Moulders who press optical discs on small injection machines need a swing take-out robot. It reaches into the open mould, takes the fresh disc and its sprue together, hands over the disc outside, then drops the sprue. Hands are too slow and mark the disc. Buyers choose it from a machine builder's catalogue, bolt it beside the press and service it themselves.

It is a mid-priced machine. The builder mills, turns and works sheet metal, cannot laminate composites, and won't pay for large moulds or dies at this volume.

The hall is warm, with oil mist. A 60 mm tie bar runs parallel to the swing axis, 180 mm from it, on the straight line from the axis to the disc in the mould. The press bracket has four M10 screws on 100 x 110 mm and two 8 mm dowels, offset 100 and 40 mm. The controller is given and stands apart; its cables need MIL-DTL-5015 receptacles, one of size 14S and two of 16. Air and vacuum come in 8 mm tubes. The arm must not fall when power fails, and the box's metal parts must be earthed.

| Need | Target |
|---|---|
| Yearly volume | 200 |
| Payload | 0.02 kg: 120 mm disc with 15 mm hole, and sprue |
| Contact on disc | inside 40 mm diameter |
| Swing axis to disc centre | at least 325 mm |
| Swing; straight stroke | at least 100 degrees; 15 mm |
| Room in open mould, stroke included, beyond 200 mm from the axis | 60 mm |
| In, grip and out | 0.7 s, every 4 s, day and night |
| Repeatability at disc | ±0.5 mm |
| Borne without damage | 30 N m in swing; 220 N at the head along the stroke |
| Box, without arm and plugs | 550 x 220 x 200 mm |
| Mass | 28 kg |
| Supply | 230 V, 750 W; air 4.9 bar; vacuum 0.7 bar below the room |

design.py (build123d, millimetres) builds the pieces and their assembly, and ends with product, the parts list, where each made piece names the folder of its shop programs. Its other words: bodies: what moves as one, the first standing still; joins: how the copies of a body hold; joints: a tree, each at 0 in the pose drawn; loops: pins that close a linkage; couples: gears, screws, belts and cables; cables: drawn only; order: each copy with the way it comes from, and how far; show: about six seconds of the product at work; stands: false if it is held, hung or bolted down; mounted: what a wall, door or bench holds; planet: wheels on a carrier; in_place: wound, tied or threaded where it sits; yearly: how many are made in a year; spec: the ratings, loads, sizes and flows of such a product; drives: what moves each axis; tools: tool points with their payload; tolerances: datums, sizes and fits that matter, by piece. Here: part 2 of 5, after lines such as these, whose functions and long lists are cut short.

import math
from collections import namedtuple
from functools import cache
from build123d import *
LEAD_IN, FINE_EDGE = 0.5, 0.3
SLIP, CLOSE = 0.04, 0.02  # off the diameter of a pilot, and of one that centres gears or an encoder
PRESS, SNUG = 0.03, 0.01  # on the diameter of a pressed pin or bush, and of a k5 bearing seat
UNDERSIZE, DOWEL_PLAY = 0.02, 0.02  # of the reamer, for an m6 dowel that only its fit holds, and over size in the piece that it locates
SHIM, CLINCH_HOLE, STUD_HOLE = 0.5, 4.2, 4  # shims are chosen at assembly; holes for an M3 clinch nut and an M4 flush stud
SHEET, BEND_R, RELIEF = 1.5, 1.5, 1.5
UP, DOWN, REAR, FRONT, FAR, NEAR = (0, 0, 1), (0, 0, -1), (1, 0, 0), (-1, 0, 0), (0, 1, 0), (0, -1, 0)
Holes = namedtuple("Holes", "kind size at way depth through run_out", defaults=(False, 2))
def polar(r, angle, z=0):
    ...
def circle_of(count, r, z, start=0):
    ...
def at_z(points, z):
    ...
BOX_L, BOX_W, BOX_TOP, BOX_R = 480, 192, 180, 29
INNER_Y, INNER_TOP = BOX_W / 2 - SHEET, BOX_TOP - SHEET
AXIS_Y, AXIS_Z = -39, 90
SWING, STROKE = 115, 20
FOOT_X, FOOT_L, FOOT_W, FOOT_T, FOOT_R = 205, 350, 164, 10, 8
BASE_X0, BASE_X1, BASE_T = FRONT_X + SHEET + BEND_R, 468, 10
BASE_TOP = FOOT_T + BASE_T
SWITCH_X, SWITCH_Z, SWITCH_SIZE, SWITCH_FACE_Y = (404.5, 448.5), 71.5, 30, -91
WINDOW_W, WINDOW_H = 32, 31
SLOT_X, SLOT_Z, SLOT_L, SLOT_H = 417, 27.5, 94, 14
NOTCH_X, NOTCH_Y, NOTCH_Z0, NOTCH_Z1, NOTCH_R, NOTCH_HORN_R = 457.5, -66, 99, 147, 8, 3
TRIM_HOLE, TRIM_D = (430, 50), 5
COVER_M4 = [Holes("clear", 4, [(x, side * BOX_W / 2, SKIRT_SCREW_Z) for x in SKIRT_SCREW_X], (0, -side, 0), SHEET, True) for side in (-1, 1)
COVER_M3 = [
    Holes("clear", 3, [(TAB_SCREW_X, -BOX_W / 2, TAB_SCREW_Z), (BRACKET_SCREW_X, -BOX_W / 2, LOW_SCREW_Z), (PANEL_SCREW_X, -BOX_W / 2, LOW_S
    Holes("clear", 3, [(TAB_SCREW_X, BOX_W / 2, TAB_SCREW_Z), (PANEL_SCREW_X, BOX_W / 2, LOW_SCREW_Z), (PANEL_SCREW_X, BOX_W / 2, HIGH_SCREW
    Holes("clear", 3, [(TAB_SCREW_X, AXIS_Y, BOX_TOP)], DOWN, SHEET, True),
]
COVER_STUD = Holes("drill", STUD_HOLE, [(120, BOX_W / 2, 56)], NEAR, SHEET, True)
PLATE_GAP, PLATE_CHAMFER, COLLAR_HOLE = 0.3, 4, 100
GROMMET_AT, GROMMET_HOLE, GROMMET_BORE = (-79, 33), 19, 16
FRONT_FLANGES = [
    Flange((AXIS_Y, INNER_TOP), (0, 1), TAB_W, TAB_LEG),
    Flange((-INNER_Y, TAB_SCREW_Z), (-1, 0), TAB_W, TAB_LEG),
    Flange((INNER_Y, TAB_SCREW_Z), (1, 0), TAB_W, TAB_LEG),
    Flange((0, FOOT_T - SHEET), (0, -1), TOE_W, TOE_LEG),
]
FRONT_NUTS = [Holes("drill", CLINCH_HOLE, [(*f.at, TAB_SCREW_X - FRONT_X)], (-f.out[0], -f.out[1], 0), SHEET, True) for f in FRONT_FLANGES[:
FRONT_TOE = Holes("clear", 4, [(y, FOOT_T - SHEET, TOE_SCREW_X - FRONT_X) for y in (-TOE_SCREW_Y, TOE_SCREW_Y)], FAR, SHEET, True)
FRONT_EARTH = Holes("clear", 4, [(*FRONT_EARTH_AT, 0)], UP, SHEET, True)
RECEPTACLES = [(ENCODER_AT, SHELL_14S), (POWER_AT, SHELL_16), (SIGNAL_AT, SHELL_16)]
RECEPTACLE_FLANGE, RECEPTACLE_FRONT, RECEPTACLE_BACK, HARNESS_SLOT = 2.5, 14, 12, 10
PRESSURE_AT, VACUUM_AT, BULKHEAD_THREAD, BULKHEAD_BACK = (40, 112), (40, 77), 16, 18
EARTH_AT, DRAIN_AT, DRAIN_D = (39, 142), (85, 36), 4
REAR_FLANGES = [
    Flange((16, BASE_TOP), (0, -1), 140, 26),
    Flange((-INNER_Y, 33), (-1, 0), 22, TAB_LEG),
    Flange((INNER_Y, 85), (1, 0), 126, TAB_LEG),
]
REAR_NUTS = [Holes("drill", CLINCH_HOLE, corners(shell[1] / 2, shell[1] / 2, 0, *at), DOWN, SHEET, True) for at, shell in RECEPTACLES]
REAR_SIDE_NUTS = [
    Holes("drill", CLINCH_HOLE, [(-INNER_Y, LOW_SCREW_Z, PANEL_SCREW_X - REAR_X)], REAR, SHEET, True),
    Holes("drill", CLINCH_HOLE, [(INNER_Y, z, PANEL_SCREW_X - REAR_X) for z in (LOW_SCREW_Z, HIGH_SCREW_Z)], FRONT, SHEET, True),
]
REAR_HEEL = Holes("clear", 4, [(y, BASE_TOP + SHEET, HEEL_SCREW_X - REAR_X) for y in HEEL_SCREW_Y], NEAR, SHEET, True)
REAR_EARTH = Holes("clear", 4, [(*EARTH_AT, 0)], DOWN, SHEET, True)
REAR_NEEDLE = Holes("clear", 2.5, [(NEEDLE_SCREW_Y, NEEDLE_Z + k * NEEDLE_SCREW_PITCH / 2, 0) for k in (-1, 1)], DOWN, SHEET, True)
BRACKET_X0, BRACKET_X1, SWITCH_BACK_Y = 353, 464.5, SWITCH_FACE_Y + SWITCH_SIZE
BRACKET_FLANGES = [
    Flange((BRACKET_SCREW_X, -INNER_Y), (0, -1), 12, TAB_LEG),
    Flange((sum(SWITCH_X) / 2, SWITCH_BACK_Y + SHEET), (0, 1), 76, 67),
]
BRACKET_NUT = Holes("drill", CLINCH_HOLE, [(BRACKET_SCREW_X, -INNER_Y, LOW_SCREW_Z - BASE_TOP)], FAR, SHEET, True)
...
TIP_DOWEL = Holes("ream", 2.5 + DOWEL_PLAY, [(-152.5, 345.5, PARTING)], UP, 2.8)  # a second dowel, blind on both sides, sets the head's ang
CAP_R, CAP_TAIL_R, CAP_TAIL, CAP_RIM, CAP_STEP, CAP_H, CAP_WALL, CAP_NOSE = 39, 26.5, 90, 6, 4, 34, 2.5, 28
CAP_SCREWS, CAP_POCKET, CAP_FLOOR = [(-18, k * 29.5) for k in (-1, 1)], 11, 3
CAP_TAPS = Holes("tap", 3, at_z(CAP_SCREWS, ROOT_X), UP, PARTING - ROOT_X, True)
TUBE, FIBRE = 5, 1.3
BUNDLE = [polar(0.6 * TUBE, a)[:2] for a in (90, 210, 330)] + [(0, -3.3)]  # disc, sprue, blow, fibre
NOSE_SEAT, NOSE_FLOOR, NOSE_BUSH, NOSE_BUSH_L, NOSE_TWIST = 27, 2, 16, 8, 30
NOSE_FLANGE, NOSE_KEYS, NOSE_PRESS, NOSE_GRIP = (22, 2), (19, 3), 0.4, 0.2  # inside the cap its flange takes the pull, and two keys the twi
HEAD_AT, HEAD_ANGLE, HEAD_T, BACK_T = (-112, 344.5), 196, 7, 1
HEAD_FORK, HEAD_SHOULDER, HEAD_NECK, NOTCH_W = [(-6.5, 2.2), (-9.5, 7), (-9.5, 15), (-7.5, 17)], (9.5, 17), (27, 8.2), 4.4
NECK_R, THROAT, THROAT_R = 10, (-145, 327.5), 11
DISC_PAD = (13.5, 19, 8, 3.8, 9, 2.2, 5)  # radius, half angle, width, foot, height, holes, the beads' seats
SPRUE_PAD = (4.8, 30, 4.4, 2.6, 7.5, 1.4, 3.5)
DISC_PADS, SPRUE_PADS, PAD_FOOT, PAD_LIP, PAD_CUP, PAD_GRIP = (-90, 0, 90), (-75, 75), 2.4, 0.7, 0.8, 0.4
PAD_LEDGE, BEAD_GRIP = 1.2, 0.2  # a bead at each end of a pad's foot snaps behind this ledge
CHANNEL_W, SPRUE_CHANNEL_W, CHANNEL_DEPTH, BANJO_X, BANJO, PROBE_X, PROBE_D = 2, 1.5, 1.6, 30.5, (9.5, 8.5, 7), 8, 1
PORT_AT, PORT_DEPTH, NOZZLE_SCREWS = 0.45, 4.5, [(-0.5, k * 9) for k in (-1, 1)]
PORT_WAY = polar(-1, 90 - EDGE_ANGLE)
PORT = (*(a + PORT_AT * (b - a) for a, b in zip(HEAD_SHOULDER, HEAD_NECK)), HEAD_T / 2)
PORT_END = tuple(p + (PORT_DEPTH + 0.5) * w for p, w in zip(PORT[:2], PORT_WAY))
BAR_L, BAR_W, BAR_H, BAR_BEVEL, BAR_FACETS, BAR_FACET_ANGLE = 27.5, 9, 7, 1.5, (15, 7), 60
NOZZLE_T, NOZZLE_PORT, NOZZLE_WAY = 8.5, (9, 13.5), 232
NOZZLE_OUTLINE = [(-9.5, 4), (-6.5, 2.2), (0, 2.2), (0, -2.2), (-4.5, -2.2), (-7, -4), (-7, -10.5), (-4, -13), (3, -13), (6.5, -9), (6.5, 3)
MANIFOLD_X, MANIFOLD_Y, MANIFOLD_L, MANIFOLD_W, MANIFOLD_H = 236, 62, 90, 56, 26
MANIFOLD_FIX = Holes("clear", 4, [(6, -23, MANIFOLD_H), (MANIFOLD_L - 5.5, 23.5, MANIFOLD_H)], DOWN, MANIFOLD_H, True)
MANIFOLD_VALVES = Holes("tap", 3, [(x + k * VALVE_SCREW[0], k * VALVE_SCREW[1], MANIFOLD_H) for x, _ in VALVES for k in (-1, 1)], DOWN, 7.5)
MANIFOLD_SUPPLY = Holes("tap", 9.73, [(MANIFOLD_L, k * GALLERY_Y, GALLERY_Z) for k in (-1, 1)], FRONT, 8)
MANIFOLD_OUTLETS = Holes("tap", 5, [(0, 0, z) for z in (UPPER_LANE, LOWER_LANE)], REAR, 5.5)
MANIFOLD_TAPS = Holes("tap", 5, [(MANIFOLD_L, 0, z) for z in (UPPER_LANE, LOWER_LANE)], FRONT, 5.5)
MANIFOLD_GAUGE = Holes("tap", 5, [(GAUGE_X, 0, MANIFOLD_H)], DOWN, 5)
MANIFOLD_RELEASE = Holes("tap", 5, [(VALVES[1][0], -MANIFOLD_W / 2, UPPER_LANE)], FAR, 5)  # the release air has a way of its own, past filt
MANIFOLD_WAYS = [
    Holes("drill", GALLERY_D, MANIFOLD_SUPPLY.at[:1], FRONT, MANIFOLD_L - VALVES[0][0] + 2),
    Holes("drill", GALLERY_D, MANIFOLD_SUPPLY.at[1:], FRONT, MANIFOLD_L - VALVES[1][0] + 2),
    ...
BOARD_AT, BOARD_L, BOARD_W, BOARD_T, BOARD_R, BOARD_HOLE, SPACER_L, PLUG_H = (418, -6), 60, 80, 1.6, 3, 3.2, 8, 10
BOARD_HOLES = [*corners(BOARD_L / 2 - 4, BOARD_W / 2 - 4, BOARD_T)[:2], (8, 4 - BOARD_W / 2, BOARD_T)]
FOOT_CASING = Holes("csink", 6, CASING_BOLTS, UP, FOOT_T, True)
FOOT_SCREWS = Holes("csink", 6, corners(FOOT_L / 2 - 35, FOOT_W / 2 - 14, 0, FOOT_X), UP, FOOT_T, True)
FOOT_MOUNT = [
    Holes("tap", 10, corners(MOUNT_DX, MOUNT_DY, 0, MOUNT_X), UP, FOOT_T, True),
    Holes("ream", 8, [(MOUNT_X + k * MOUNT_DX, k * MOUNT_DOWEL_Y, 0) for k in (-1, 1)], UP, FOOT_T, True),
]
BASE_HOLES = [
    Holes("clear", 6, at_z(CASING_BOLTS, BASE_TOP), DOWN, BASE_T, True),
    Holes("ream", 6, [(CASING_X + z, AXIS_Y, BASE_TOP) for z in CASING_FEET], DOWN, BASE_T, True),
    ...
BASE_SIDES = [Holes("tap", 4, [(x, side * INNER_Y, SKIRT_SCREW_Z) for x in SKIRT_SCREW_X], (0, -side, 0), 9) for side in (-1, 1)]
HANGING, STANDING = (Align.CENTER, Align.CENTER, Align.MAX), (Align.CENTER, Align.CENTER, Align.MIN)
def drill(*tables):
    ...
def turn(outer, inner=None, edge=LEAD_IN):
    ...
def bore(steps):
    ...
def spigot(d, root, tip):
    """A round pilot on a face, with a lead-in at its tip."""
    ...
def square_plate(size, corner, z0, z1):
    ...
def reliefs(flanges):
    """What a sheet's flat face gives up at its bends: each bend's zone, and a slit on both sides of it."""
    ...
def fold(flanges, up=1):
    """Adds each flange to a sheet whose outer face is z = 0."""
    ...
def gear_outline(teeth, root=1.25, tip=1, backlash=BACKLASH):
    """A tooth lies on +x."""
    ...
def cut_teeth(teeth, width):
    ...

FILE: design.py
# ---------------------------------------------------------------- the box
def cover_windows():
    """The openings of the near side, in x and z."""
    with BuildSketch() as windows:
        with Locations(*[(x, SWITCH_Z) for x in SWITCH_X]):
            RectangleRounded(WINDOW_W, WINDOW_H, 0.8)
        with Locations((SLOT_X, SLOT_Z)):
            RectangleRounded(SLOT_L, SLOT_H, 0.8)
        with Locations((BOX_L, (NOTCH_Z0 + NOTCH_Z1) / 2)):
            RectangleRounded(2 * (BOX_L - NOTCH_X), NOTCH_Z1 - NOTCH_Z0, NOTCH_R)
            Rectangle(NOTCH_R, NOTCH_Z1 - NOTCH_Z0 + 2 * NOTCH_R, align=(Align.MIN, Align.CENTER))
        fillet([v for v in windows.vertices() if abs(v.X - BOX_L) < 1e-3 and NOTCH_Z0 - 1 < v.Y < NOTCH_Z1 + 1], NOTCH_HORN_R)
        with Locations(TRIM_HOLE):
            Circle(TRIM_D / 2)
    return windows.sketch


def arch(half, bottom, top, corner):
    with BuildSketch() as outline:
        with Locations((0, bottom)):
            Rectangle(2 * half, top - bottom, align=(Align.CENTER, Align.MIN))
        fillet(outline.vertices().group_by(Axis.Y)[-1], corner)
    return outline.sketch


def make_cover():
    with BuildPart() as cover:
        with BuildSketch(Plane.YZ):
            add(arch(BOX_W / 2, FOOT_T, BOX_TOP, BOX_R))
            add(arch(INNER_Y, FOOT_T, INNER_TOP, BOX_R - SHEET), mode=Mode.SUBTRACT)
        extrude(amount=BOX_L)
        with BuildSketch(Plane.XZ.offset(INNER_Y)):
            add(cover_windows())
        extrude(amount=SHEET, mode=Mode.SUBTRACT)
        drill(*COVER_M4, *COVER_M3, COVER_STUD)
    return cover.part


def front_face():
    with BuildSketch() as face:
        add(arch(INNER_Y - PLATE_GAP, FOOT_T, INNER_TOP - PLATE_GAP, BOX_R - SHEET - PLATE_GAP))
        chamfer(face.vertices().group_by(Axis.Y)[0], PLATE_CHAMFER)
        add(reliefs(FRONT_FLANGES), mode=Mode.SUBTRACT)
        with Locations((AXIS_Y, AXIS_Z)):
            Circle(COLLAR_HOLE / 2, mode=Mode.SUBTRACT)
        with Locations(GROMMET_AT):
            Circle(GROMMET_HOLE / 2, mode=Mode.SUBTRACT)
    return face.sketch


def make_front_plate():
    with BuildPart() as plate:
        extrude(front_face(), SHEET, UP)
        fold(FRONT_FLANGES)
        drill(*FRONT_NUTS, FRONT_TOE, FRONT_EARTH)
    return plate.part


def rear_face():
    with BuildSketch() as face:
        add(arch(INNER_Y - PLATE_GAP, BASE_TOP + 0.5, INNER_TOP - PLATE_GAP, BOX_R - SHEET - PLATE_GAP))
        add(reliefs(REAR_FLANGES), mode=Mode.SUBTRACT)
        with Locations((-BOX_W / 2, (NOTCH_Z0 + NOTCH_Z1) / 2)):
            RectangleRounded(BOX_W + 2 * NOTCH_Y, NOTCH_Z1 - NOTCH_Z0, NOTCH_R / 2, mode=Mode.SUBTRACT)
        for at, shell in RECEPTACLES:
            with Locations(at):
                Circle(shell[3] / 2 + 0.3, mode=Mode.SUBTRACT)
                Rectangle(HARNESS_SLOT, BOX_TOP, align=(Align.CENTER, Align.MIN), mode=Mode.SUBTRACT)
        with Locations(PRESSURE_AT, VACUUM_AT):
            Circle(BULKHEAD_THREAD / 2 + 0.3, mode=Mode.SUBTRACT)
        with Locations(DRAIN_AT):
            Circle(DRAIN_D / 2, mode=Mode.SUBTRACT)
    return face.sketch


def make_rear_panel():
    with BuildPart() as panel:
        extrude(rear_face(), SHEET, DOWN)
        fold(REAR_FLANGES, -1)
        drill(*REAR_NUTS, *REAR_SIDE_NUTS, REAR_HEEL, REAR_EARTH, REAR_NEEDLE)
    return panel.part


def bracket_face():
    with BuildSketch() as face:
        with Locations((BRACKET_X0, 1 - INNER_Y)):
            Rectangle(BRACKET_X1 - BRACKET_X0, SWITCH_BACK_Y - BEND_R - 1 + INNER_Y, align=Align.MIN)
        add(reliefs(BRACKET_FLANGES[:1]), mode=Mode.SUBTRACT)
    return face.sketch


def make_sensor_bracket():
    with BuildPart() as bracket:
        extrude(bracket_face(), SHEET, UP)
        fold(BRACKET_FLANGES)
        drill(BRACKET_NUT, BRACKET_AMP, BRACKET_FIX, BRACKET_SWITCH, *BRACKET_WAYS)
    return bracket.part


def make_foot_plate():
    with BuildPart() as foot:
        with BuildSketch():
            with Locations((FOOT_X, 0)):
                RectangleRounded(FOOT_L, FOOT_W, FOOT_R)
        extrude(amount=FOOT_T)
        drill(FOOT_CASING, FOOT_SCREWS, *FOOT_MOUNT)
    return foot.part


def base_outline():
    with BuildSketch(Plane.XY.offset(FOOT_T)) as outline:
        with Locations((BASE_X0, 0)):
            RectangleRounded(BASE_X1 - BASE_X0, 2 * INNER_Y, 3, align=(Align.MIN, Align.CENTER))
    return outline.sketch


def make_base_plate():
    with BuildPart() as base:
        extrude(base_outline(), BASE_T)
        drill(*BASE_HOLES, *BASE_SIDES)
    return base.part


# ---------------------------------------------------------------- swing drive
def casing_blank(stock=0):
    """The casing's outside, parted at x = 0; stock lies on its ends and feet."""
    with BuildPart() as blank:
        slope = math.tan(math.radians(DRAFT)) * SQUARE / 2
        with BuildSketch(Plane.XZ):
            with Locations((0, 1)):
                Rectangle(CASING_D / 2 + CASING_FILLET, CASING_L - 2, align=Align.MIN)
            with Locations((CASING_D / 2, CASING_FLANGES[0] - slope)):
                RectangleRounded(SQUARE, CASING_L - sum(CASING_FLANGES) + 2 * slope, CASING_FILLET + 0.5, align=Align.MIN, mode=Mode.SUBTRACT)
        revolve(axis=Axis.Z)
        for inner, outer in ((CASING_FLANGES[0], -stock - slope), (CASING_L - CASING_FLANGES[1], CASING_L + stock + slope)):
            with BuildSketch(Plane.YZ):
                with Locations((-CASING_DROP - stock - slope, min(inner, outer))):
                    Rectangle(CASING_DROP + stock + 2 * slope + SQUARE / 2, abs(outer - inner), align=Align.MIN)
            extrude(amount=SQUARE / 2, both=True, taper=DRAFT)
        chamfer([e for e in blank.edges().filter_by(GeomType.LINE) if abs(e.center().X) > SQUARE / 2 - 0.1 and e.center().Y > SQUARE / 2 - 0.1], CASING_CHAMFER)
    return blank.part


def casing_room(stock=0, past=0):
    """The casing's inside with its window; the bores keep stock, and all openings run past the faces."""
    with BuildPart() as room:
        steps = [(CASING_FRONT_BORE - 2 * stock, -past, CASING_FLANGES[0]), (CASING_D - 2 * CASING_WALL, CASING_FLANGES[0], CASING_L - CASING_FLANGES[1]), (CASING_REAR_BORE - 2 * stock, CASING_L - CASING_FLANGES[1], CASING_L + past)]
        turn(steps, edge=1)
        with BuildSketch(Plane.YZ):
            with Locations((0, (CASING_WINDOW[0] + CASING_WINDOW[1]) / 2)):
                RectangleRounded(CASING_WINDOW[2], CASING_WINDOW[1] - CASING_WINDOW[0], CASING_WINDOW[3])
        extrude(amount=SQUARE / 2 + past, taper=DRAFT)
    return room.part


def casing_foot_slot():
    with BuildSketch(Plane((0, -CASING_DROP, CASING_FEET[1]), x_dir=UP, z_dir=FAR), mode=Mode.PRIVATE) as slot:
        SlotCenterToCenter(2 * CASING_SLOT_FLOAT, CASING_FOOT_DOWEL.size + DOWEL_PLAY)
    return slot.sketch


def make_drive_casing():
    with BuildPart() as casing:
        add(casing_blank())
        with Locations((0, -CASING_DROP, 0)):
            Box(2 * SQUARE, 2 * SQUARE, CASING_L, align=(Align.CENTER, Align.MIN, Align.MIN), mode=Mode.INTERSECT)
        add(casing_room(past=2), mode=Mode.SUBTRACT)
        for d, z, tip in ((CASING_FRONT_BORE, 0, STANDING), (CASING_REAR_BORE, CASING_L, HANGING)):
            with Locations((0, 0, z)):
                Cone(d / 2 + LEAD_IN * (z == 0), d / 2 + LEAD_IN * (z > 0), LEAD_IN, align=tip, mode=Mode.SUBTRACT)
        drill(CASING_FRONT_TAPS, CASING_REAR_TAPS, CASING_DOWEL, CASING_FOOT_TAPS, CASING_FOOT_DOWEL, CASING_EARTH)
        extrude(casing_foot_slot(), CASING_SLOT_DEPTH, FAR, mode=Mode.SUBTRACT)
    return casing.part


def make_bearing_housing():
    with BuildPart() as housing:
        square_plate(SQUARE, SQUARE_R, HOUSING_NOSE_L, HOUSING_L)
        spigot(HOUSING_NOSE, HOUSING_NOSE_L, 0)
        spigot(GEAR_PILOT - CLOSE, HOUSING_L, HOUSING_L + GEAR_PILOT_L)
        bore(HOUSING_BORE)
        drill(HOUSING_TAPS, HOUSING_PINS, HOUSING_BOLTS, HOUSING_DOWEL, *HOUSING_GREASE)
    return housing.part


def make_bearing_retainer():
    with BuildPart() as retainer:
        turn(RETAINER_OUT, RETAINER_IN)
        drill(RETAINER_SCREWS, *RETAINER_WAYS, RETAINER_TAP)
    return retainer.part


def holder_outline():
    with BuildSketch() as outline:
        with Locations((sum(HOLDER_SIDES) / 2, 0)):
            RectangleRounded(HOLDER_SIDES[1] - HOLDER_SIDES[0], 2 * HOLDER_HALF, HOLDER_R)
        Circle(HOLDER_BITE, mode=Mode.SUBTRACT)
    return outline.sketch


def make_buffer_holder():
    with BuildPart() as holder:
        extrude(holder_outline(), HOLDER_LUG, DOWN)
        with Locations((0, 0, -HOLDER_T)):  # room for the collar
            Box(SQUARE, 2 * HOLDER_LUG_FROM, HOLDER_LUG, align=HANGING, mode=Mode.SUBTRACT)
        drill(HOLDER_PINS, HOLDER_SCREWS, HOLDER_BUFFERS)
    return holder.part


def make_carrier():
    with BuildPart() as carrier:
        turn(CARRIER_OUT, CARRIER_IN)
        drill(CARRIER_TAPS, CARRIER_DOWELS, CARRIER_PINS)
    return carrier.part


def make_locknut():
    with BuildPart() as nut:
        turn(LOCKNUT_OUT, LOCKNUT_IN)
        drill(LOCKNUT_HOLES)
    return nut.part


def make_planet_pin():
    with BuildPart() as pin:
        turn(PIN_OUT, edge=FINE_EDGE)
    return pin.part


def dog_outline():
    with BuildSketch() as outline:
        with BuildLine():
            tip = CenterArc((0, 0), DOG_REACH, -DOG_ANGLE / 2, DOG_ANGLE)
            Polyline(tip @ 1, (0, 0), tip @ 0)
        make_face()
        fillet(outline.vertices().group_by(Axis.X)[-1], 1.5)
        Circle(DOG_HUB / 2)
        fillet([v for v in outline.vertices() if abs(math.hypot(v.X, v.Y) - DOG_HUB / 2) < 1e-3 and abs(v.Y) > 1], 6)
        Circle(NUT_D / 2 + 0.15, mode=Mode.SUBTRACT)
    return outline.sketch


def make_stop_dog():
    with BuildPart() as dog:
        extrude(dog_outline(), DOG_T, UP)
        drill(DOG_SCREWS, DOG_DOWELS)
    return dog.part


def make_motor_flange():
    with BuildPart() as flange:
        square_plate(SQUARE, SQUARE_R, 0, FLANGE_L)
        spigot(GEAR_PILOT - CLOSE, 0, -GEAR_PILOT_L)
        spigot(STATOR_D - SLIP, FLANGE_L, FLANGE_L + FLANGE_PILOT_L)
        bore(FLANGE_BORE)
        drill(FLANGE_BOLTS, FLANGE_DOWEL, FLANGE_SCREWS)
    return flange.part


def make_stator_housing():
    with BuildPart() as housing:
        turn(STATOR_HOUSING_OUT, STATOR_HOUSING_IN)
        drill(STATOR_HOUSING_TAPS, STATOR_HOUSING_BRAKE, STATOR_HOUSING_LEAD)
    return housing.part


def make_rotor_shaft():
    with BuildPart() as shaft:
        turn(ROTOR_OUT, ROTOR_IN, FINE_EDGE)
        with Locations(*[(flat, 0, start) for flat, start in ROTOR_FLATS]):
            Box(ROTOR_TAIL, ROTOR_TAIL, ROTOR_L, align=(Align.MIN, Align.CENTER, Align.MIN), mode=Mode.SUBTRACT)
    return shaft.part


# ---------------------------------------------------------------- stroke drive
def make_coupling_cup():
    with BuildPart() as cup:
        turn(CUP_OUT, CUP_IN)
        drill(CUP_TAPS)
    return cup.part

def make_coupling_disc():
    with BuildPart() as disc:
        turn(DISC_OUT, DISC_IN, FINE_EDGE)
        with Locations((0, 0, -STEM_L)):
            Box(STEM_SLIT[0], CUP_D, STEM_SLIT[1], align=STANDING, mode=Mode.SUBTRACT)
    return disc.part


def guide_outline(width, y=0):
    """An oval of the guide bush, long toward the rod."""
    with BuildSketch(mode=Mode.PRIVATE) as outline:
        with Locations((0, y)):
            SlotCenterToCenter(2 * GUIDE_FLOAT, width, rotation=90)
    return outline.sketch


def make_guide_bush():
    with BuildPart() as bush:
        extrude(guide_outline(GUIDE_SEAT + GUIDE_PRESS), GUIDE_BUSH_L, DOWN)
        chamfer(bush.edges().group_by(Axis.Z)[0], LEAD_IN)
        extrude(guide_outline(GUIDE_RIM[0]), GUIDE_RIM[1], UP)
        extrude(guide_outline(GUIDE_D + GUIDE_PLAY), GUIDE_BUSH_L, both=True, mode=Mode.SUBTRACT)
    return bush.part


def lid_outline():
    with BuildSketch() as outline:
        Circle(CUP_D / 2)
        SlotCenterPoint((0, -GUIDE_R / 2), (0, -GUIDE_R), EAR_D)
        fillet([v for v in outline.vertices() if abs(abs(v.X) - EAR_D / 2) < 1e-3 and v.Y > -CUP_D / 2], 6)
    return outline.sketch


def make_coupling_lid():
    with BuildPart() as lid:
        extrude(lid_outline(), LID_T, UP)
        spigot(CUP_ROOM - SLIP, 0, -SEAT_DEPTH)
        Cylinder(CUP_SEAT / 2, SEAT_DEPTH, align=HANGING, mode=Mode.SUBTRACT)
        with Locations((0, 0, LID_T)):  # lead-in for the rod
            Cone(ROD_END / 2, ROD_END / 2 + FINE_EDGE, FINE_EDGE, align=HANGING, mode=Mode.SUBTRACT)
        extrude(guide_outline(GUIDE_SEAT, -GUIDE_R), LID_T, UP, mode=Mode.SUBTRACT)
        drill(LID_SCREWS, LID_BORE, LID_ROD_SCREW, LID_LOCK)
    return lid.part


def make_stroke_flange():
    with BuildPart() as flange:
        square_plate(SQUARE, SQUARE_R, 0, END_T)
        spigot(CASING_REAR_BORE - SLIP, 0, -END_SPIGOT_L)
        spigot(END_NOSE, -END_SPIGOT_L, -END_NOSE_L)
        spigot(COIL_D - SLIP, END_T, END_T + END_PILOT_L)
        drill(END_BOLTS, END_SCREWS, *END_BORES, END_TAP)
    return flange.part


def make_stroke_case():
    with BuildPart() as case:
        square_plate(CASE, CASE_R, 0, CASE_L)
        drill(*[Holes("flat", d, [(0, 0, z0)], UP, z1 - z0) for d, z0, z1 in CASE_IN])
        chamfer([wire.edge() for face in case.faces().filter_by(Plane.XY).sort_by(Axis.Z)[::2] for wire in face.inner_wires()], LEAD_IN)
        with BuildSketch(Plane.XZ.offset(-CASE / 2)):
            SlotCenterToCenter(2 * COIL_LEAD_Z, CASE_SLOT, rotation=90)
        extrude(amount=CASE / 4, mode=Mode.SUBTRACT)
        drill(*CASE_TAPS, CASE_SHELF, CASE_EARTH)
    return case.part


def make_stroke_cover():
    with BuildPart() as cover:
        square_plate(CASE, CASE_R, 0, TAIL_T)
        spigot(CASE_IN[1][0] - SLIP, 0, -END_PILOT_L)
        square_plate(TAIL_BOSS, TAIL_BOSS_R, TAIL_T, TAIL_T + TAIL_BOSS_L)
        drill(TAIL_SCREWS, TAIL_BORE, TAIL_PORT, TAIL_PICKUP, TAIL_CAP)
    return cover.part


def make_scale_cap():
    with BuildPart() as cap:
        square_plate(TAIL_BOSS, TAIL_BOSS_R, 0, SCALE_CAP_T)
        drill(Holes("flat", ROD_BUSH[1], [(0, 0, 0)], UP, SCALE_CAP_ROOM), SCALE_CAP_SCREWS, SCALE_CAP_TAP)
    return cap.part


def shelf_face():
    with BuildSketch() as face:
        with Locations((SHELF_X[0], SHELF_Y[0])):
            Rectangle(SHELF_X[1] - SHELF_X[0] - BEND_R - SHEET, SHELF_FLANGE.width, align=Align.MIN)
        fillet(face.vertices().group_by(Axis.X)[0], 4)
        with Locations((SHELF_X[0], 0)):  # for the coil's lead
            SlotOverall(*SHELF_NOTCH, mode=Mode.SUBTRACT)
    return face.sketch


def socket_hole(nose):
    return [size + 2 * SOCKET_WALL + 0.2 for size in nose[:2]]


def make_plug_bracket():
    with BuildPart() as bracket:
        extrude(shelf_face(), SHEET, UP)
        fold([SHELF_FLANGE])
        with BuildSketch(Plane.YZ.offset(SHELF_X[1])):
            for y, nose in SOCKETS:
                with Locations((y, SOCKET_Z)):
                    Rectangle(*socket_hole(nose))
        extrude(amount=-SHEET, mode=Mode.SUBTRACT)
        drill(SHELF_FIX, SHELF_CLIP)
    return bracket.part


# ---------------------------------------------------------------- hub, arm and cap
def make_collar():
    with BuildPart() as collar:
        turn(HUB_OUT, HUB_IN)
        with Locations((0, 0, -HUB_BOSS_L)):
            Box(KEYWAY_TO, KEY_W, HUB_BOSS_L + HUB_WEB, align=(Align.MIN, Align.CENTER, Align.MIN), mode=Mode.SUBTRACT)
        drill(HUB_TAPS, HUB_DOWEL)
    return collar.part


def make_end_washer():
    with BuildPart() as washer:
        turn(END_WASHER_OUT, END_WASHER_IN)
    return washer.part


def make_root_insert():
    with BuildPart() as insert:
        turn(INSERT_OUT, INSERT_IN)
        drill(INSERT_SCREWS, INSERT_DOWEL)
    return insert.part


def arm_plane(row, z=None):
    """Square to the arm at that row: x across toward the inside of the J, y to the front, z along it."""
    x, y, heading, _, thick, front, _ = row
    return Plane((x, y, z or front + thick / 2), x_dir=polar(1, 90 - heading), z_dir=polar(1, 180 - heading))


def arm_section(row, side, wall=0, rim=0):
    """One half's section, from the parting to its face; with a wall under its face and a rim at its sides, the room's, which reaches past the lip."""
    _, _, _, width, thick, front, corner = row
    half, deep = width / 2 - rim, (PARTING - front if side == FRONT_HALF else front + thick - PARTING) - wall
    rise = min(corner - ARM_SIDE, deep + side * LIP_H - 0.3) if wall else min(corner, deep - 0.3)
    flat = half - (rise if wall else corner)
    foot, knee, top = (side * h for h in (-(LIP_H + 1) * bool(wall), deep - rise, deep))
    with BuildSketch(arm_plane(row, PARTING), mode=Mode.PRIVATE) as section:
        with BuildLine():
            for k in (-1, 1):
                Line((k * half, foot), (k * half, knee))
                Bezier((k * half, knee), (k * half, top), (k * flat, top), weights=[1, math.sqrt(0.5), 1])
            for x, y in ((half, foot), (flat, top)):
                Line((-x, y), (x, y))
        make_face()
    return section.sketch


def round_end(section, row, turn):
    """Half a turn of a section about its middle: backward (-1) or onward (1)."""
    middle = arm_plane(row)
    half = section.split(Plane(middle.origin, z_dir=middle.x_dir * turn), Keep.TOP)
    revolve(half, Axis(middle.origin, UP), 180)


def faired(rows):
    """The rows, with one more between each two on the fair curve through them."""
    beyond = lambda end, near: [2 * a - b for a, b in zip(end, near)]
    around = [beyond(*rows[:2]), *rows, beyond(*rows[:-3:-1])]
    between = [[(9 * (b + c) - a - d) / 16 for a, b, c, d in zip(*around[k:k + 4])] for k in range(len(rows) - 1)]
    return [row for pair in zip(rows, between) for row in pair] + [rows[-1]]


def arm_sections(side, rim=0):
    """Of one half's outside; with a rim, of the room inside it."""
    walls = ROOT_WALLS + ARM_WALLS[len(ROOT_WALLS):] if side == FRONT_HALF else ARM_WALLS
    return [arm_section(row, side, wall, rim) for row, (wall,) in zip(faired(ARM_ROWS), faired([(w,) for w in walls]))] if rim else [arm_section(row, side) for row in faired(ARM_ROWS)]


@cache
def arm_body(side, rim=0):
    """One half of the J, with its round end at the shaft; with a rim, the room inside, which is round at both ends."""
    sections = arm_sections(side, rim)
    with BuildPart() as body:
        loft(sections)
        round_end(sections[0], ARM_ROWS[0], -1)
        if rim:
            round_end(sections[-1], LAST_ROW, 1)
    return body.part


def tip_outline(side):
    """The flat end; the front half leaves room for the head's tail."""
    inner, outer = (arm_plane(ARM_ROWS[-1]).from_local_coords((k * ARM_ROWS[-1][3] / 2, 0)) for k in (1, -1))
    lap_x, lap_y = LAP_X - LAP_PLAY, LAP_Y - LAP_PLAY
    end = [(SEAM_X, lap_y), (lap_x, lap_y), (lap_x, TIP_TOP)] if side == FRONT_HALF else [(SEAM_X, TIP_TOP)]
    with BuildSketch(Plane.XY.offset(PARTING), mode=Mode.PRIVATE) as outline:
        Polygon((outer.X, outer.Y), (inner.X, inner.Y), (SEAM_X, TIP_KNEE), *end, (TIP_CORNER, TIP_TOP), align=None)
        if side == FRONT_HALF:
            fillet(outline.vertices().sort_by_distance((lap_x, lap_y, 0))[0], LAP_R - LAP_PLAY)
    return outline.sketch


def tip_pocket():
    at, heading, length, width, _ = TIP_POCKET
    with BuildSketch(Plane((*at, PARTING), x_dir=polar(1, 180 - heading)), mode=Mode.PRIVATE) as pocket:
        RectangleRounded(length, width, 8)
    return pocket.sketch


def exit_outline(z=EXIT_FLOOR):
    """The teardrop that the tubes come out of, at its floor or further up its flare."""
    flare = (EXIT_FLOOR - z) * math.tan(math.radians(EXIT_FLARE))
    with BuildSketch(Plane((*EXIT_AT, z), x_dir=polar(1, 180 - EXIT_HEADING)), mode=Mode.PRIVATE) as outline:
        with Locations((EXIT_TIP + EXIT_R[1] + EXIT_L, 0)):
            add(teardrop(*(r + flare for r in EXIT_R), EXIT_L))
    return outline.sketch


def round_edge(edge):
    """Rounds that stretch; at both ends the rounding runs out as the cutter leaves it."""
    rim, pilot, deep = EDGE_CUTTER / 2, EDGE_CUTTER / 2 - EDGE_R, -edge.side * EDGE_R
    for k, turn in ((-1, edge.sweep), (-1, 360), (1, 360)):
        way = polar(1, edge.toward + k * edge.sweep / 2)
        cutter = Vector(edge.at) + Vector(way) * (edge.radius - pilot)
        with BuildSketch(Plane(cutter, x_dir=way, z_dir=Vector(way).cross(Vector(UP))), mode=Mode.PRIVATE) as section:
            Polygon((0, deep), (rim, deep), (rim, -deep), (0, -deep), align=None)
            with Locations((rim, deep)):
                Circle(EDGE_R, mode=Mode.SUBTRACT)
        revolve(section.sketch, Axis(cutter if turn == 360 else edge.at, UP), turn, mode=Mode.SUBTRACT)


def mouth_outline():
    with BuildSketch(Plane((ARM_MOUTH[0], 0, PARTING)), mode=Mode.PRIVATE) as mouth:
        SlotOverall(*ARM_MOUTH[1:])
    return mouth.sketch


SHELL_SEAT = [(INSERT_RIM + 4 * BOND, ROOT_X, ROOT_X + INSERT_RIM_T), (INSERT_D + 2 * BOND, ROOT_X + INSERT_RIM_T, HUB_X)]


def insert_seat():
    for d, z0, z1 in SHELL_SEAT:
        with Locations((0, 0, z1)):
            Cylinder(d / 2, z1 - z0 + 1, align=HANGING, mode=Mode.SUBTRACT)


def make_arm_front():
    with BuildPart() as shell:
        add(arm_body(FRONT_HALF))
        extrude(tip_outline(FRONT_HALF), LAP_T, DOWN)
        with BuildPart():  # a lip all round, which locates the back half and takes the bond in shear
            add(arm_body(BACK_HALF, ARM_SIDE + BOND))
            with Locations((0, 0, PARTING - 0.2)):
                Box(2 * BOX_L, 2 * BOX_L, LIP_H + 0.2, align=STANDING, mode=Mode.INTERSECT)
        add(arm_body(FRONT_HALF, ARM_SIDE + BOND + LIP_W), mode=Mode.SUBTRACT)
        extrude(tip_pocket(), TIP_POCKET[-1], DOWN, mode=Mode.SUBTRACT)
        extrude(exit_outline(), -TIP_T, taper=-EXIT_FLARE, mode=Mode.SUBTRACT)
        extrude(exit_outline(EXIT_BLEND[0]), -EDGE_R, taper=-EXIT_BLEND[1], mode=Mode.SUBTRACT)
        round_edge(LIP_EDGE)
        round_edge(SILL_EDGE)
        extrude(mouth_outline(), TIP_T, DOWN, mode=Mode.SUBTRACT)
        insert_seat()
        drill(CAP_TAPS, TIP_HOLES[1])
    return shell.part


def make_arm_back():
    with BuildPart() as shell:
        add(arm_body(BACK_HALF))
        extrude(tip_outline(BACK_HALF), TIP_T - LAP_T, UP)
        add(arm_body(BACK_HALF, ARM_SIDE), mode=Mode.SUBTRACT)
        extrude(tip_pocket(), TIP_POCKET[-1], UP, mode=Mode.SUBTRACT)
        with Locations((0, 0, PARTING)):  # a sleeve round the insert
            Cylinder(SLEEVE_D / 2, ROOT_X + ROOT_T - PARTING - 1, align=STANDING)
        insert_seat()
        drill(TIP_SCREWS, *TIP_HOLES, TIP_DOWEL)
    return shell.part


def teardrop(big, small, length):
    """Two circles and their tangents; the small one lies on -x."""
    lean, tail = 90 + math.degrees(math.asin((big - small) / length)), Vector(-length, 0)
    with BuildSketch(mode=Mode.PRIVATE) as outline:
        with BuildLine():
            ThreePointArc(polar(big, -lean), (big, 0), polar(big, lean))
            Line(polar(big, lean), tail + polar(small, lean))
            ThreePointArc(tail + polar(small, lean), tail - (small, 0), tail + polar(small, -lean))
            Line(tail + polar(small, -lean), polar(big, -lean))
        make_face()
    return outline.sketch


def cap_outline(less):
    return teardrop(CAP_R - less, CAP_TAIL_R - less, CAP_TAIL)


def dome(less):
    """Two balls and the cone between them, sunk so that they rise from the cap's rim to its height."""
    foot, rise = CAP_R - CAP_STEP, CAP_H - CAP_RIM
    ball = (foot**2 + rise**2) / 2 / rise
    with BuildPart() as body:
        with BuildSketch(Plane.XZ):
            with Locations((0, ball - CAP_H)):
                add(cap_outline(CAP_R - ball + less))
            split(bisect_by=Plane.XZ.offset(CAP_H - ball), keep=Keep.BOTTOM)
        revolve(axis=Axis((0, 0, ball - CAP_H), REAR))
        split(bisect_by=Plane.XY.offset(1 if less else -1), keep=Keep.BOTTOM)
    return body.part


def make_cap():
    with BuildPart() as cap:
        extrude(cap_outline(0), CAP_RIM, DOWN)
        fillet(cap.edges().group_by(Axis.Z)[0], 1.5)
        add(dome(0))
        add(dome(CAP_WALL), mode=Mode.SUBTRACT)
        for wall, mode in ((CAP_WALL - 0.5, Mode.ADD), (0, Mode.SUBTRACT)):  # a walled pocket for each screw
            with BuildSketch(Plane.XY.offset(0 if wall else -CAP_FLOOR), mode=Mode.PRIVATE) as pockets:
                with Locations(*[(x, y * 1.2) for x, y in CAP_SCREWS]):
                    SlotOverall(3 * CAP_POCKET + 2 * wall, CAP_POCKET + 2 * wall, rotation=90)
            column = extrude(pockets.sketch, CAP_H, DOWN, mode=Mode.PRIVATE)
            add(column & dome(CAP_WALL / 2) if wall else column, mode=mode)
        with Locations((0, 0, -NOSE_SEAT)):  # the nose is a cup, whose floor carries the bush
            column = Cylinder(CAP_NOSE / 2 + CAP_WALL, CAP_H, align=HANGING, mode=Mode.PRIVATE)
        add(column & dome(CAP_WALL / 2))
        drill(Holes("drill", CAP_NOSE, [(0, 0, -NOSE_SEAT - NOSE_FLOOR)], DOWN, CAP_H), Holes("clear", 3, at_z(CAP_SCREWS, 0), DOWN, CAP_FLOOR))
        with BuildSketch(Plane.XY.offset(-NOSE_SEAT)):
            Circle(NOSE_BUSH / 2)
            Rectangle(*NOSE_KEYS, rotation=NOSE_TWIST)
        extrude(amount=-NOSE_FLOOR, mode=Mode.SUBTRACT)
    return cap.part


def make_nose_bush():
    """Its flange bears at z = 0, and its sleeve points out of the cap."""
    with BuildPart() as bush:
        turn([(NOSE_BUSH + NOSE_PRESS, -NOSE_BUSH_L, 0), (NOSE_FLANGE[0], 0, NOSE_FLANGE[1])])
        Box(*NOSE_KEYS, NOSE_FLOOR, align=HANGING)
        with BuildSketch(Plane.XY.offset(-NOSE_BUSH_L)):
            Polygon(*[(y, -z) for y, z in BUNDLE[2::-1]], align=None)
            offset(amount=TUBE / 2 - NOSE_GRIP)
        extrude(amount=NOSE_BUSH_L + NOSE_FLANGE[1], mode=Mode.SUBTRACT)
        outer, *_, inner = bush.faces().filter_by(Plane.XY).sort_by(Axis.Z)
        fillet([edge for end in (outer, inner) for edge in end.inner_wires()[0].edges()], EDGE_R)
    return bush.part


# ---------------------------------------------------------------- head
HEAD = Location((*HEAD_AT, TIP_X), (0, 0, HEAD_ANGLE))


def on_head(point):
    """A point of the arm, in the head's own x and y."""
    p = Plane(HEAD).to_local_coords(Vector(point[0], point[1], TIP_X))
    return (p.X, p.Y)


HEAD_SCREWS = Holes("clear", 4, at_z([on_head(p) for p in TIP_SCREWS.at], 0), UP, LAP_T, True)
HEAD_DOWELS = [Holes("ream", 3 - UNDERSIZE, [(*on_head(ROW_AT), 0)], UP, LAP_T, True), Holes("ream", 2.5 - UNDERSIZE, [(*on_head(TIP_DOWEL.at[0]), LAP_T)], DOWN, TIP_DOWEL.depth)]
HEAD_BANJO = Holes("clear", 4, [(BANJO_X, 0, 0)], UP, HEAD_T, True)
HEAD_CHAMBER = Holes("flat", 5.5, at_z(HEAD_BANJO.at, HEAD_T), DOWN, 3)  # a ring of air round the banjo bolt, so its cross hole is open at any angle
HEAD_PROBE = Holes("drill", PROBE_D + 0.5, [(PROBE_X, 0, 0)], UP, HEAD_T, True)
HEAD_NOZZLE = Holes("tap", 2, at_z(NOZZLE_SCREWS, 0), UP, HEAD_T, True)
HEAD_SUCTION = [Holes("flat", pad[6], [polar(pad[0], a + k * pad[1], HEAD_T) for a in angles for k in (-1, 1)], DOWN, HEAD_T - PAD_LEDGE) for pad, angles in ((DISC_PAD, DISC_PADS), (SPRUE_PAD, SPRUE_PADS))]
HEAD_PORT = Holes("tap", 5, [PORT], PORT_WAY, PORT_DEPTH - 0.5, run_out=1.5)  # the disc's air way lies behind the drill's point


def head_outline(tail=True):
    upper = [(0, NOTCH_W / 2), *HEAD_FORK, HEAD_SHOULDER]
    top, bottom = on_head((SEAM_X + 0.1, TIP_TOP)), on_head((SEAM_X + 0.1, LAP_Y))
    throat, neck = on_head(THROAT), (HEAD_NECK[0], -HEAD_NECK[1])
    lap = [on_head((LAP_X, LAP_Y)), on_head((LAP_X, TIP_TOP))] if tail else []
    with BuildSketch() as outline:
        Polygon(*[(x, -y) for x, y in upper], neck, top, *reversed(lap), bottom, throat, HEAD_NECK, *reversed(upper), align=None)
        for corner, r in ((neck, NECK_R), (throat, THROAT_R), (HEAD_NECK, NECK_R), *[(p, LAP_R) for p in lap[:1]]):
            fillet(outline.vertices().sort_by_distance((*corner, 0))[0], r)
        Circle(NOTCH_W / 2, mode=Mode.SUBTRACT)
    return outline.sketch


def head_lap():
    """Where the arm's tip lies behind the head's tail."""
    with BuildSketch() as lap:
        Polygon(*[on_head(p) for p in ((SEAM_X + 0.1, LAP_Y - 5), (SEAM_X + 0.1, TIP_TOP + 5), (LAP_X - 5, TIP_TOP + 5), (LAP_X - 5, LAP_Y - 5))], align=None)
    return lap.sketch


def kidney(pad, width, angles=(0,)):
    with BuildSketch() as outline:
        for a in angles:
            SlotArc(Edge.make_three_point_arc(*[polar(pad[0], a + k * pad[1]) for k in (-1, 0, 1)]), width)
    return outline.sketch


# Air ways in the head's back, closed by the back plate: arcs (width, radius, from, to) and straight runs (width, points)
PAD_REACH, SPRUE_REACH = DISC_PADS[2] + DISC_PAD[1], SPRUE_PADS[1] + SPRUE_PAD[1]
RISER_AT = (PORT_END[0] + 1.4, PORT_END[1] - 0.6)
CHANNEL_ARCS = [(CHANNEL_W, DISC_PAD[0], -PAD_REACH, -DISC_PAD[1]), (CHANNEL_W, DISC_PAD[0], DISC_PAD[1], PAD_REACH), (SPRUE_CHANNEL_W, SPRUE_PAD[0], -SPRUE_REACH, SPRUE_REACH)]
CHANNEL_RUNS = [
    (CHANNEL_W, [(BANJO_X, 0), (21, -4.4), polar(DISC_PAD[0], -DISC_PAD[1])[:2]]),
    (SPRUE_CHANNEL_W, [RISER_AT, (17.5, 3), (15.5, 0), (10.8, 0), (8.5, 3), polar(SPRUE_PAD[0], SPRUE_PADS[1] - SPRUE_PAD[1])[:2]]),
]
HEAD_RISER = Holes("drill", SPRUE_CHANNEL_W, [(*RISER_AT, HEAD_T)], DOWN, HEAD_T / 2)


def head_channels():
    with BuildSketch() as channels:
        for width, r, a0, a1 in CHANNEL_ARCS:
            SlotArc(Edge.make_three_point_arc(polar(r, a0), polar(r, (a0 + a1) / 2), polar(r, a1)), width)
        for width, run in CHANNEL_RUNS:
            for a, b in zip(run, run[1:]):
                SlotCenterPoint((Vector(a) + Vector(b)) / 2, b, width)
    return channels.sketch


def make_head_plate():
    with BuildPart() as head:
        extrude(head_outline(), HEAD_T, UP)
        extrude(head_lap().moved(Pos(0, 0, LAP_T)), HEAD_T, UP, mode=Mode.SUBTRACT)
        for pad, angles in ((DISC_PAD, DISC_PADS), (SPRUE_PAD, SPRUE_PADS)):
            extrude(kidney(pad, pad[3], angles), PAD_FOOT, UP, mode=Mode.SUBTRACT)
        extrude(kidney(DISC_PAD, CHANNEL_W), PAD_FOOT + CHANNEL_DEPTH, UP, mode=Mode.SUBTRACT)  # carries the disc's vacuum past the sprue's, in front of it
        with BuildSketch(Plane.XY.offset(HEAD_T)):
            add(head_channels())
        extrude(amount=-CHANNEL_DEPTH, mode=Mode.SUBTRACT)
        drill(HEAD_SCREWS, *HEAD_DOWELS, HEAD_BANJO, HEAD_CHAMBER, HEAD_PROBE, HEAD_NOZZLE, *HEAD_SUCTION, HEAD_PORT, HEAD_RISER)
    return head.part


BACK_HOLES = [HEAD_BANJO._replace(depth=BACK_T), HEAD_PROBE._replace(depth=BACK_T), HEAD_NOZZLE._replace(kind="clear", depth=BACK_T)]


def make_head_back():
    with BuildPart() as back:
        extrude(head_outline(tail=False), BACK_T, UP)
        drill(*BACK_HOLES)
    return back.part


def pad_body(pad):
    """A suction pad: its lip points to -z, its foot sits in the head."""
    _, _, width, foot, height, holes, seat = pad
    ends, bead = [polar(pad[0], k * pad[1], PAD_LEDGE) for k in (-1, 1)], (seat + BEAD_GRIP) / 2
    with BuildPart() as body:
        extrude(kidney(pad, width), height, DOWN)
        fillet(body.edges().group_by(Axis.Z)[0], 0.3)
        extrude(kidney(pad, foot + PAD_GRIP), PAD_FOOT, UP)
        with Locations(*ends):
            Cylinder(bead, PAD_FOOT - PAD_LEDGE - FINE_EDGE, align=STANDING)
        with Locations(*at_z(ends, PAD_FOOT)):  # lead-in
            Cone(bead, bead - FINE_EDGE, FINE_EDGE, align=HANGING)
        with BuildSketch(Plane.XY.offset(-height)):
            add(kidney(pad, width - 2 * PAD_LIP))
        extrude(amount=PAD_CUP, mode=Mode.SUBTRACT)
        with Locations(*ends):
            Cylinder(holes / 2, 3 * height, mode=Mode.SUBTRACT)
    return body.part


def make_disc_pad():
    return pad_body(DISC_PAD)


def make_sprue_pad():
    return pad_body(SPRUE_PAD)


BAR_TAPS = Holes("tap", 4, [(k * ROW_PITCH, 0, 0) for k in (-1, 1)], DOWN, BAR_H, True)
BAR_SLOT, BAR_SKEW = (TUBE + 1, TUBE - 0.3), HEAD_ANGLE - ROW_ANGLE  # the slot pinches the tube, which crosses the bar at this angle


def bar_facets():
    """The bar's front falls away from this rhombus toward its four corners."""
    length, width = BAR_FACETS
    with BuildSketch(Plane.XY.offset(-BAR_H), mode=Mode.PRIVATE) as rhombus:
        Polygon((length, 0), (0, width), (-length, 0), (0, -width), align=None)
    return rhombus.sketch


def make_clamp_bar():
    with BuildPart() as bar:
        Box(BAR_L, BAR_W, BAR_H, align=HANGING)
        chamfer(bar.edges().group_by(Axis.Z)[0], BAR_BEVEL)
        extrude(bar_facets(), BAR_H + 1, taper=-BAR_FACET_ANGLE, mode=Mode.INTERSECT)
        Box(2 * BAR_W, *BAR_SLOT, rotation=(0, 0, BAR_SKEW), align=HANGING, mode=Mode.SUBTRACT)
        drill(BAR_TAPS)
    return bar.part


def make_blow_nozzle():
    with BuildPart() as nozzle:
        with BuildSketch():
            Polygon(*NOZZLE_OUTLINE[::-1], align=None)
        extrude(amount=NOZZLE_T, dir=UP)
        chamfer(nozzle.edges().group_by(Axis.Z)[-1], 0.8)
        Cylinder(NOTCH_W / 2, 3 * NOZZLE_T, mode=Mode.SUBTRACT)
        way, middle = polar(1, NOZZLE_WAY), NOZZLE_T / 2
        mouth, elbow = (Vector(*NOZZLE_PORT, middle) + Vector(way) * depth for depth in (-LEAD_IN, 8))
        drill(Holes("drill", TUBE, [tuple(mouth)], way, 5 + LEAD_IN), Holes("drill", 2, [(*NOZZLE_PORT, middle)], way, 9))  # the blow tube is bonded in here
        drill(Holes("drill", 2, [(elbow.X, elbow.Y + 0.5, middle)], NEAR, elbow.Y + 1.5), Holes("drill", 1.6, [(0, 0, middle)], REAR, elbow.X))
        drill(Holes("clear", 2, at_z(NOZZLE_SCREWS, 0), UP, NOZZLE_T))
    return nozzle.part


# ---------------------------------------------------------------- manifold and board
def make_manifold():
    with BuildPart() as manifold:
        Box(MANIFOLD_L, MANIFOLD_W, MANIFOLD_H, align=(Align.MIN, Align.CENTER, Align.MIN))
        drill(MANIFOLD_FIX, MANIFOLD_VALVES, MANIFOLD_SUPPLY, MANIFOLD_OUTLETS, MANIFOLD_TAPS, MANIFOLD_GAUGE, MANIFOLD_RELEASE, *MANIFOLD_WAYS)
    return manifold.part


def make_junction_board():
    with BuildPart() as board:
        with BuildSketch():
            RectangleRounded(BOARD_L, BOARD_W, BOARD_R)
        extrude(amount=BOARD_T)
        drill(Holes("drill", BOARD_HOLE, BOARD_HOLES, DOWN, BOARD_T))
    return board.part


# ---------------------------------------------------------------- bought parts
HEADS = {  # across, high, key
    "ISO4762": {2: (3.8, 2, 1.5), 3: (5.5, 3, 2.5), 4: (7, 4, 3), 5: (8.5, 5, 4), 6: (10, 6, 5), 8: (13, 8, 6)},
    "ISO7380": {3: (5.7, 1.65, 2), 4: (7.6, 2.2, 2.5)},
    "ISO7045": {2.5: (5, 2.1, 2.6), 3: (5.6, 2.4, 3), 4: (8, 3.1, 4.4)},
    "ISO10642": {4: (8.96, 0, 2.5), 5: (11.2, 0, 3), 6: (13.44, 0, 4)},
    "ISO4026": {3: (3, 0, 1.5), 5: (5, 0, 2.5)},
}


def hexagon(flats, z0, z1, mode=Mode.ADD):
    with BuildSketch(Plane.XY.offset(z0), mode=Mode.PRIVATE) as outline:
        RegularPolygon(flats / 2, 6, major_radius=False)
    extrude(outline.sketch, z1 - z0, mode=mode)

@cache
def screw(name):
    standard, size = name.split(" M")
    d, length = map(float, size.split("x"))
    across, high, key = HEADS[standard][d]
    r, tip = across / 2, min(0.12 * d, 0.6)
    with BuildPart() as part:
        with BuildSketch(Plane.XZ):
            with BuildLine():
                neck = d / 2 - r if standard == "ISO10642" else 0
                shank = [(0, high), (0, -length), (d / 2 - tip, -length), (d / 2, tip - length), (d / 2, neck)] + [(r, 0)] * (r > d / 2)
                if standard in ("ISO7380", "ISO7045"):
                    rim = high * (0.15 if standard == "ISO7380" else 0.42)
                    Polyline((0.5 * r, high), *shank, (r, rim))
                    RadiusArc((r, rim), (0.5 * r, high), -r)
                else:
                    Polyline(*shank, *[(r, 0.9 * high), (0.9 * r, high)] * (high > 0), close=True)
            make_face()
        revolve(axis=Axis.Z)
        if standard == "ISO7045":
            with Locations((0, 0, high)):
                for a in (0, 90):
                    Box(key, key / 4, high, rotation=(0, 0, a), mode=Mode.SUBTRACT)
        else:
            hexagon(key, high - (0.55 * high or 0.45 * d), high, Mode.SUBTRACT)
    return part.part


def sleeve(inner, outer, length, edge=0.3):
    with BuildPart() as part:
        turn([(outer, 0, length)], [(inner, 0, length)] if inner else None, edge)
    return part.part


def dowel(d, length):
    return sleeve(0, d, length, d / 10)


def race(bearing, inner):
    """One ring of a ball bearing; the outer one carries the balls and seals."""
    d, outside, width = bearing
    land, ball = d + 0.32 * (outside - d), 0.15 * (outside - d)
    with BuildPart() as ring:
        turn([(land if inner else outside, 0, width)], [(d if inner else land + 2 * SLIP, 0, width)])
        with Locations((0, 0, width / 2)):
            Torus((d + outside) / 4, ball + SLIP * inner, mode=Mode.SUBTRACT if inner else Mode.ADD)
    return ring.part


def make_hex_nut():
    with BuildPart() as nut:
        hexagon(7, 0, 3.2)
        Cylinder(2, 8, mode=Mode.SUBTRACT)
    return nut.part


def make_clinch_nut():
    with BuildPart() as nut:
        turn([(CLINCH_HOLE, -0.9, 0), (6.3, 0, 1.5)], [(3, -0.9, 1.5)], 0.05)
    return nut.part


def make_stud():
    with BuildPart() as stud:
        spigot(STUD_HOLE, 0, 10)
    return stud.part


SPLINE_X, BALL_ROW, ROW_END, SHAFT_TAIL, NUT_SEAT = NUT_X - 1, 3, 3, THRUST_BEARING[0], 2.6
SHAFT_X, SPLINE_L = HUB_X - HUB_BOSS_L + DRAW_UP, NUT_X + NUT_L - ROW_END + STROKE + 1 - SPLINE_X
SEAT_L, SHAFT_L, KEY_Z = SPLINE_X - SHAFT_X, DISC_X - STEM_L + TAIL_PILOT_L - SHAFT_X, 12.5
SHAFT_TAP = Holes("tap", 8, [(0, 0, 0)], UP, 21)
NUT_GREASE = Holes("tap", 4, [polar(NUT_FLANGE / 2, NIPPLE_ANGLE, NUT_NOSE_L + NUT_FLANGE_T / 2)], polar(-1, NIPPLE_ANGLE), 5)


def make_spline_shaft():
    taper, pilot = tuple(SEAT_D + TAPER * (DRAW_UP + z) for z in (0, SEAT_L)), SHAFT_L - TAIL_PILOT_L - 0.5
    with BuildPart() as shaft:
        turn([(taper, 0, SEAT_L), (SPLINE_D - 0.08, SEAT_L, SEAT_L + SPLINE_L), (SHAFT_TAIL, SEAT_L + SPLINE_L, pilot), (TAIL_PILOT - CLOSE, pilot, SHAFT_L)])
        with Locations(*circle_of(4, SPLINE_D / 2, SEAT_L - 1, 45)):
            Cylinder(BALL_ROW / 2 + 0.03, SPLINE_L + 2, align=STANDING, mode=Mode.SUBTRACT)
        with BuildSketch(Plane.YZ.offset(KEY_FLOOR)):
            with Locations((0, KEY_Z)):
                SlotOverall(KEY_L, KEY_W, rotation=90)
        extrude(amount=KEY_W, mode=Mode.SUBTRACT)
        drill(SHAFT_TAP)
    return shaft.part


def make_spline_nut():
    body, seat = NUT_D - 0.03, NUT_NOSE_L + NUT_FLANGE_T
    bolts, dowels = at_z(DOG_SCREWS.at, NUT_NOSE_L), at_z(DOG_DOWELS.at, NUT_NOSE_L)
    with BuildPart() as nut:
        turn([(body, 0, NUT_NOSE_L), (NUT_FLANGE, NUT_NOSE_L, seat), (body, seat, NUT_L)], [(SPLINE_D, 0, NUT_L)])
        with Locations(*circle_of(4, SPLINE_D / 2, ROW_END, 45)):
            Cylinder(BALL_ROW / 2, NUT_L - 2 * ROW_END, align=STANDING)
        drill(Holes("clear", 4, bolts, UP, NUT_FLANGE_T), Holes("drill", 7.5, bolts, UP, NUT_FLANGE_T - NUT_SEAT), Holes("ream", NUT_DOWEL + DOWEL_PLAY, dowels, UP, NUT_FLANGE_T))
        drill(NUT_GREASE, Holes("drill", 2, NUT_GREASE.at, NUT_GREASE.way, NUT_FLANGE / 2))
    return nut.part


GREASE_FITTINGS = {"Gear nipple": (6, 5.5, 7, 10), "Gear vent": (6, 5.5, 8, 7), "Spline nipple": (4, 3.5, 7, 10)}  # thread, its length, flats, height


def make_grease_fitting(name):
    thread, shank, flats, height = GREASE_FITTINGS[name]
    with BuildPart() as fitting:
        turn([(thread, -shank, 0), (0.6 * flats, 0, 0.65 * height), (0.9 * flats, 0.65 * height, height)], [(1.5, -shank, height)], FINE_EDGE)
        hexagon(flats, 0, 0.4 * height)
        Cylinder(0.75, 2 * height, mode=Mode.SUBTRACT)
    return fitting.part


def make_buffer():
    """A shock absorber's body; its z runs from the plunger's tip."""
    front = BUFFER_BUTTON[1] + BUFFER_STROKE
    with BuildPart() as body:
        turn([(BUFFER_THREAD, front, front + BUFFER_L - 4), (10, front + BUFFER_L - 4, front + BUFFER_L)])
        drill(Holes("drill", BUFFER_ROD + SLIP, [(0, 0, front)], UP, 2 * BUFFER_STROKE + 1))
        with Locations((0, 0, front + BUFFER_L)):
            Box(BUFFER_THREAD, 1.2, 3, mode=Mode.SUBTRACT)
    return body.part


def make_buffer_plunger():
    with BuildPart() as plunger:
        turn([(BUFFER_BUTTON[0], 0, BUFFER_BUTTON[1]), (BUFFER_ROD, BUFFER_BUTTON[1], BUFFER_BUTTON[1] + 2 * BUFFER_STROKE)], edge=0.8)
    return plunger.part


def make_buffer_nut():
    with BuildPart() as nut:
        hexagon(BUFFER_NUT[0], 0, BUFFER_NUT[1])
        Cylinder(BUFFER_THREAD / 2, 3 * BUFFER_NUT[1], mode=Mode.SUBTRACT)
    return nut.part


CLAMP_SEAT = (*CLAMP_SCREW_AT, CLAMP[2] / 2)
CLAMP_TAP = Holes("tap", 4, [(-STEM_SLIT[0] / 2, *CLAMP_SEAT[1:])], FRONT, 11, True)


def make_clamp_collar():
    with BuildPart() as collar:
        turn([(CLAMP[1], 0, CLAMP[2])], [(CLAMP[0], 0, CLAMP[2])])
        Box(STEM_SLIT[0], CLAMP[1], CLAMP[2], align=(Align.CENTER, Align.MIN, Align.MIN), mode=Mode.SUBTRACT)
        drill(Holes("drill", 7.5, [CLAMP_SEAT], REAR, CLAMP[1]), Holes("clear", 4, [CLAMP_SEAT], FRONT, CLAMP_SEAT[0]), CLAMP_TAP._replace(depth=CLAMP[1]))
    return collar.part


def make_key():
    with BuildPart() as key:
        with BuildSketch(Plane.YZ):
            SlotOverall(KEY_L, KEY_W, rotation=90)
        extrude(amount=KEY_W)
    return key.part


def ring_teeth():
    """The room between the ring's teeth; a gap lies on +x."""
    return gear_outline(RING_TEETH, root=1, tip=1.25, backlash=-BACKLASH)


def make_ring_gear():
    with BuildPart() as ring:
        square_plate(SQUARE, SQUARE_R, 0, RING_L)
        for z0, z1, flip in ((0, RING_RECESS, False), (RING_L - RING_RECESS, RING_L, True)):
            with Locations((0, 0, z0)):
                Cylinder(GEAR_PILOT / 2, RING_RECESS, align=STANDING, mode=Mode.SUBTRACT)
            with Locations((0, 0, z1 - LEAD_IN if flip else z0)):
                Cone(GEAR_PILOT / 2 + LEAD_IN * (not flip), GEAR_PILOT / 2 + LEAD_IN * flip, LEAD_IN, align=STANDING, mode=Mode.SUBTRACT)
        drill(RING_BOLTS, RING_DOWEL)
        extrude(ring_teeth(), RING_L, UP, mode=Mode.SUBTRACT)
    return ring.part


def make_planet():
    with BuildPart() as planet:
        turn(PLANET_OUT, PLANET_IN, FINE_EDGE)
        cut_teeth(PLANET_TEETH, GEAR_W)
    return planet.part


def make_sun_gear():
    with BuildPart() as sun:
        turn([(MODULE * (SUN_TEETH + 2), 0, SUN_W), (SUN_SHANK + PRESS, SUN_W, SUN_W + SUN_SHANK_L)], [(SUN_BORE, 0, SUN_W + SUN_SHANK_L)], FINE_EDGE)
        cut_teeth(SUN_TEETH, SUN_W)
    return sun.part


def make_stator():
    with BuildPart() as stator:
        turn(STATOR_OUT, STATOR_IN, 1)
    return stator.part


BRAKE_SCREWS = Holes("cbore", 3, at_z(STATOR_HOUSING_BRAKE.at, BRAKE_L), DOWN, BRAKE_L, True)
BRAKE_TAPS = Holes("tap", 3, circle_of(3, BRAKE_SCREW_R, BRAKE_L), DOWN, 8)
ENCODER_SCREWS = Holes("clear", 3, at_z(BRAKE_TAPS.at, ENCODER_L), DOWN, ENCODER_L, True)
ENCODER_SET = [Holes("tap", 3, [polar(ENCODER_HUB / 2, a, ENCODER_SCREW_Z)], polar(-1, a), (ENCODER_HUB - ENCODER_SEAT) / 2 + 0.3, True) for a in (0, 90)]  # the first bears on the flat
SET_SCREW_L, TAIL_WAY, TAIL_ROOM, TAIL_DISC = 4, 28, 41, 40


def make_brake():
    """Its pilot sits in the stator housing, and the encoder's in it."""
    recess = BRAKE_L - ENCODER_PILOT[1]
    with BuildPart() as case:
        turn([(STATOR_HOUSING_IN[-1][0] - CLOSE, -BRAKE_PILOT_L, 0), (BRAKE_D, 0, BRAKE_L)], [(TAIL_WAY, -BRAKE_PILOT_L, 3), (TAIL_ROOM, 3, 6), (TAIL_WAY, 6, recess), (ENCODER_PILOT[0], recess, BRAKE_L)], FINE_EDGE)
        drill(BRAKE_SCREWS, BRAKE_TAPS)
    return case.part
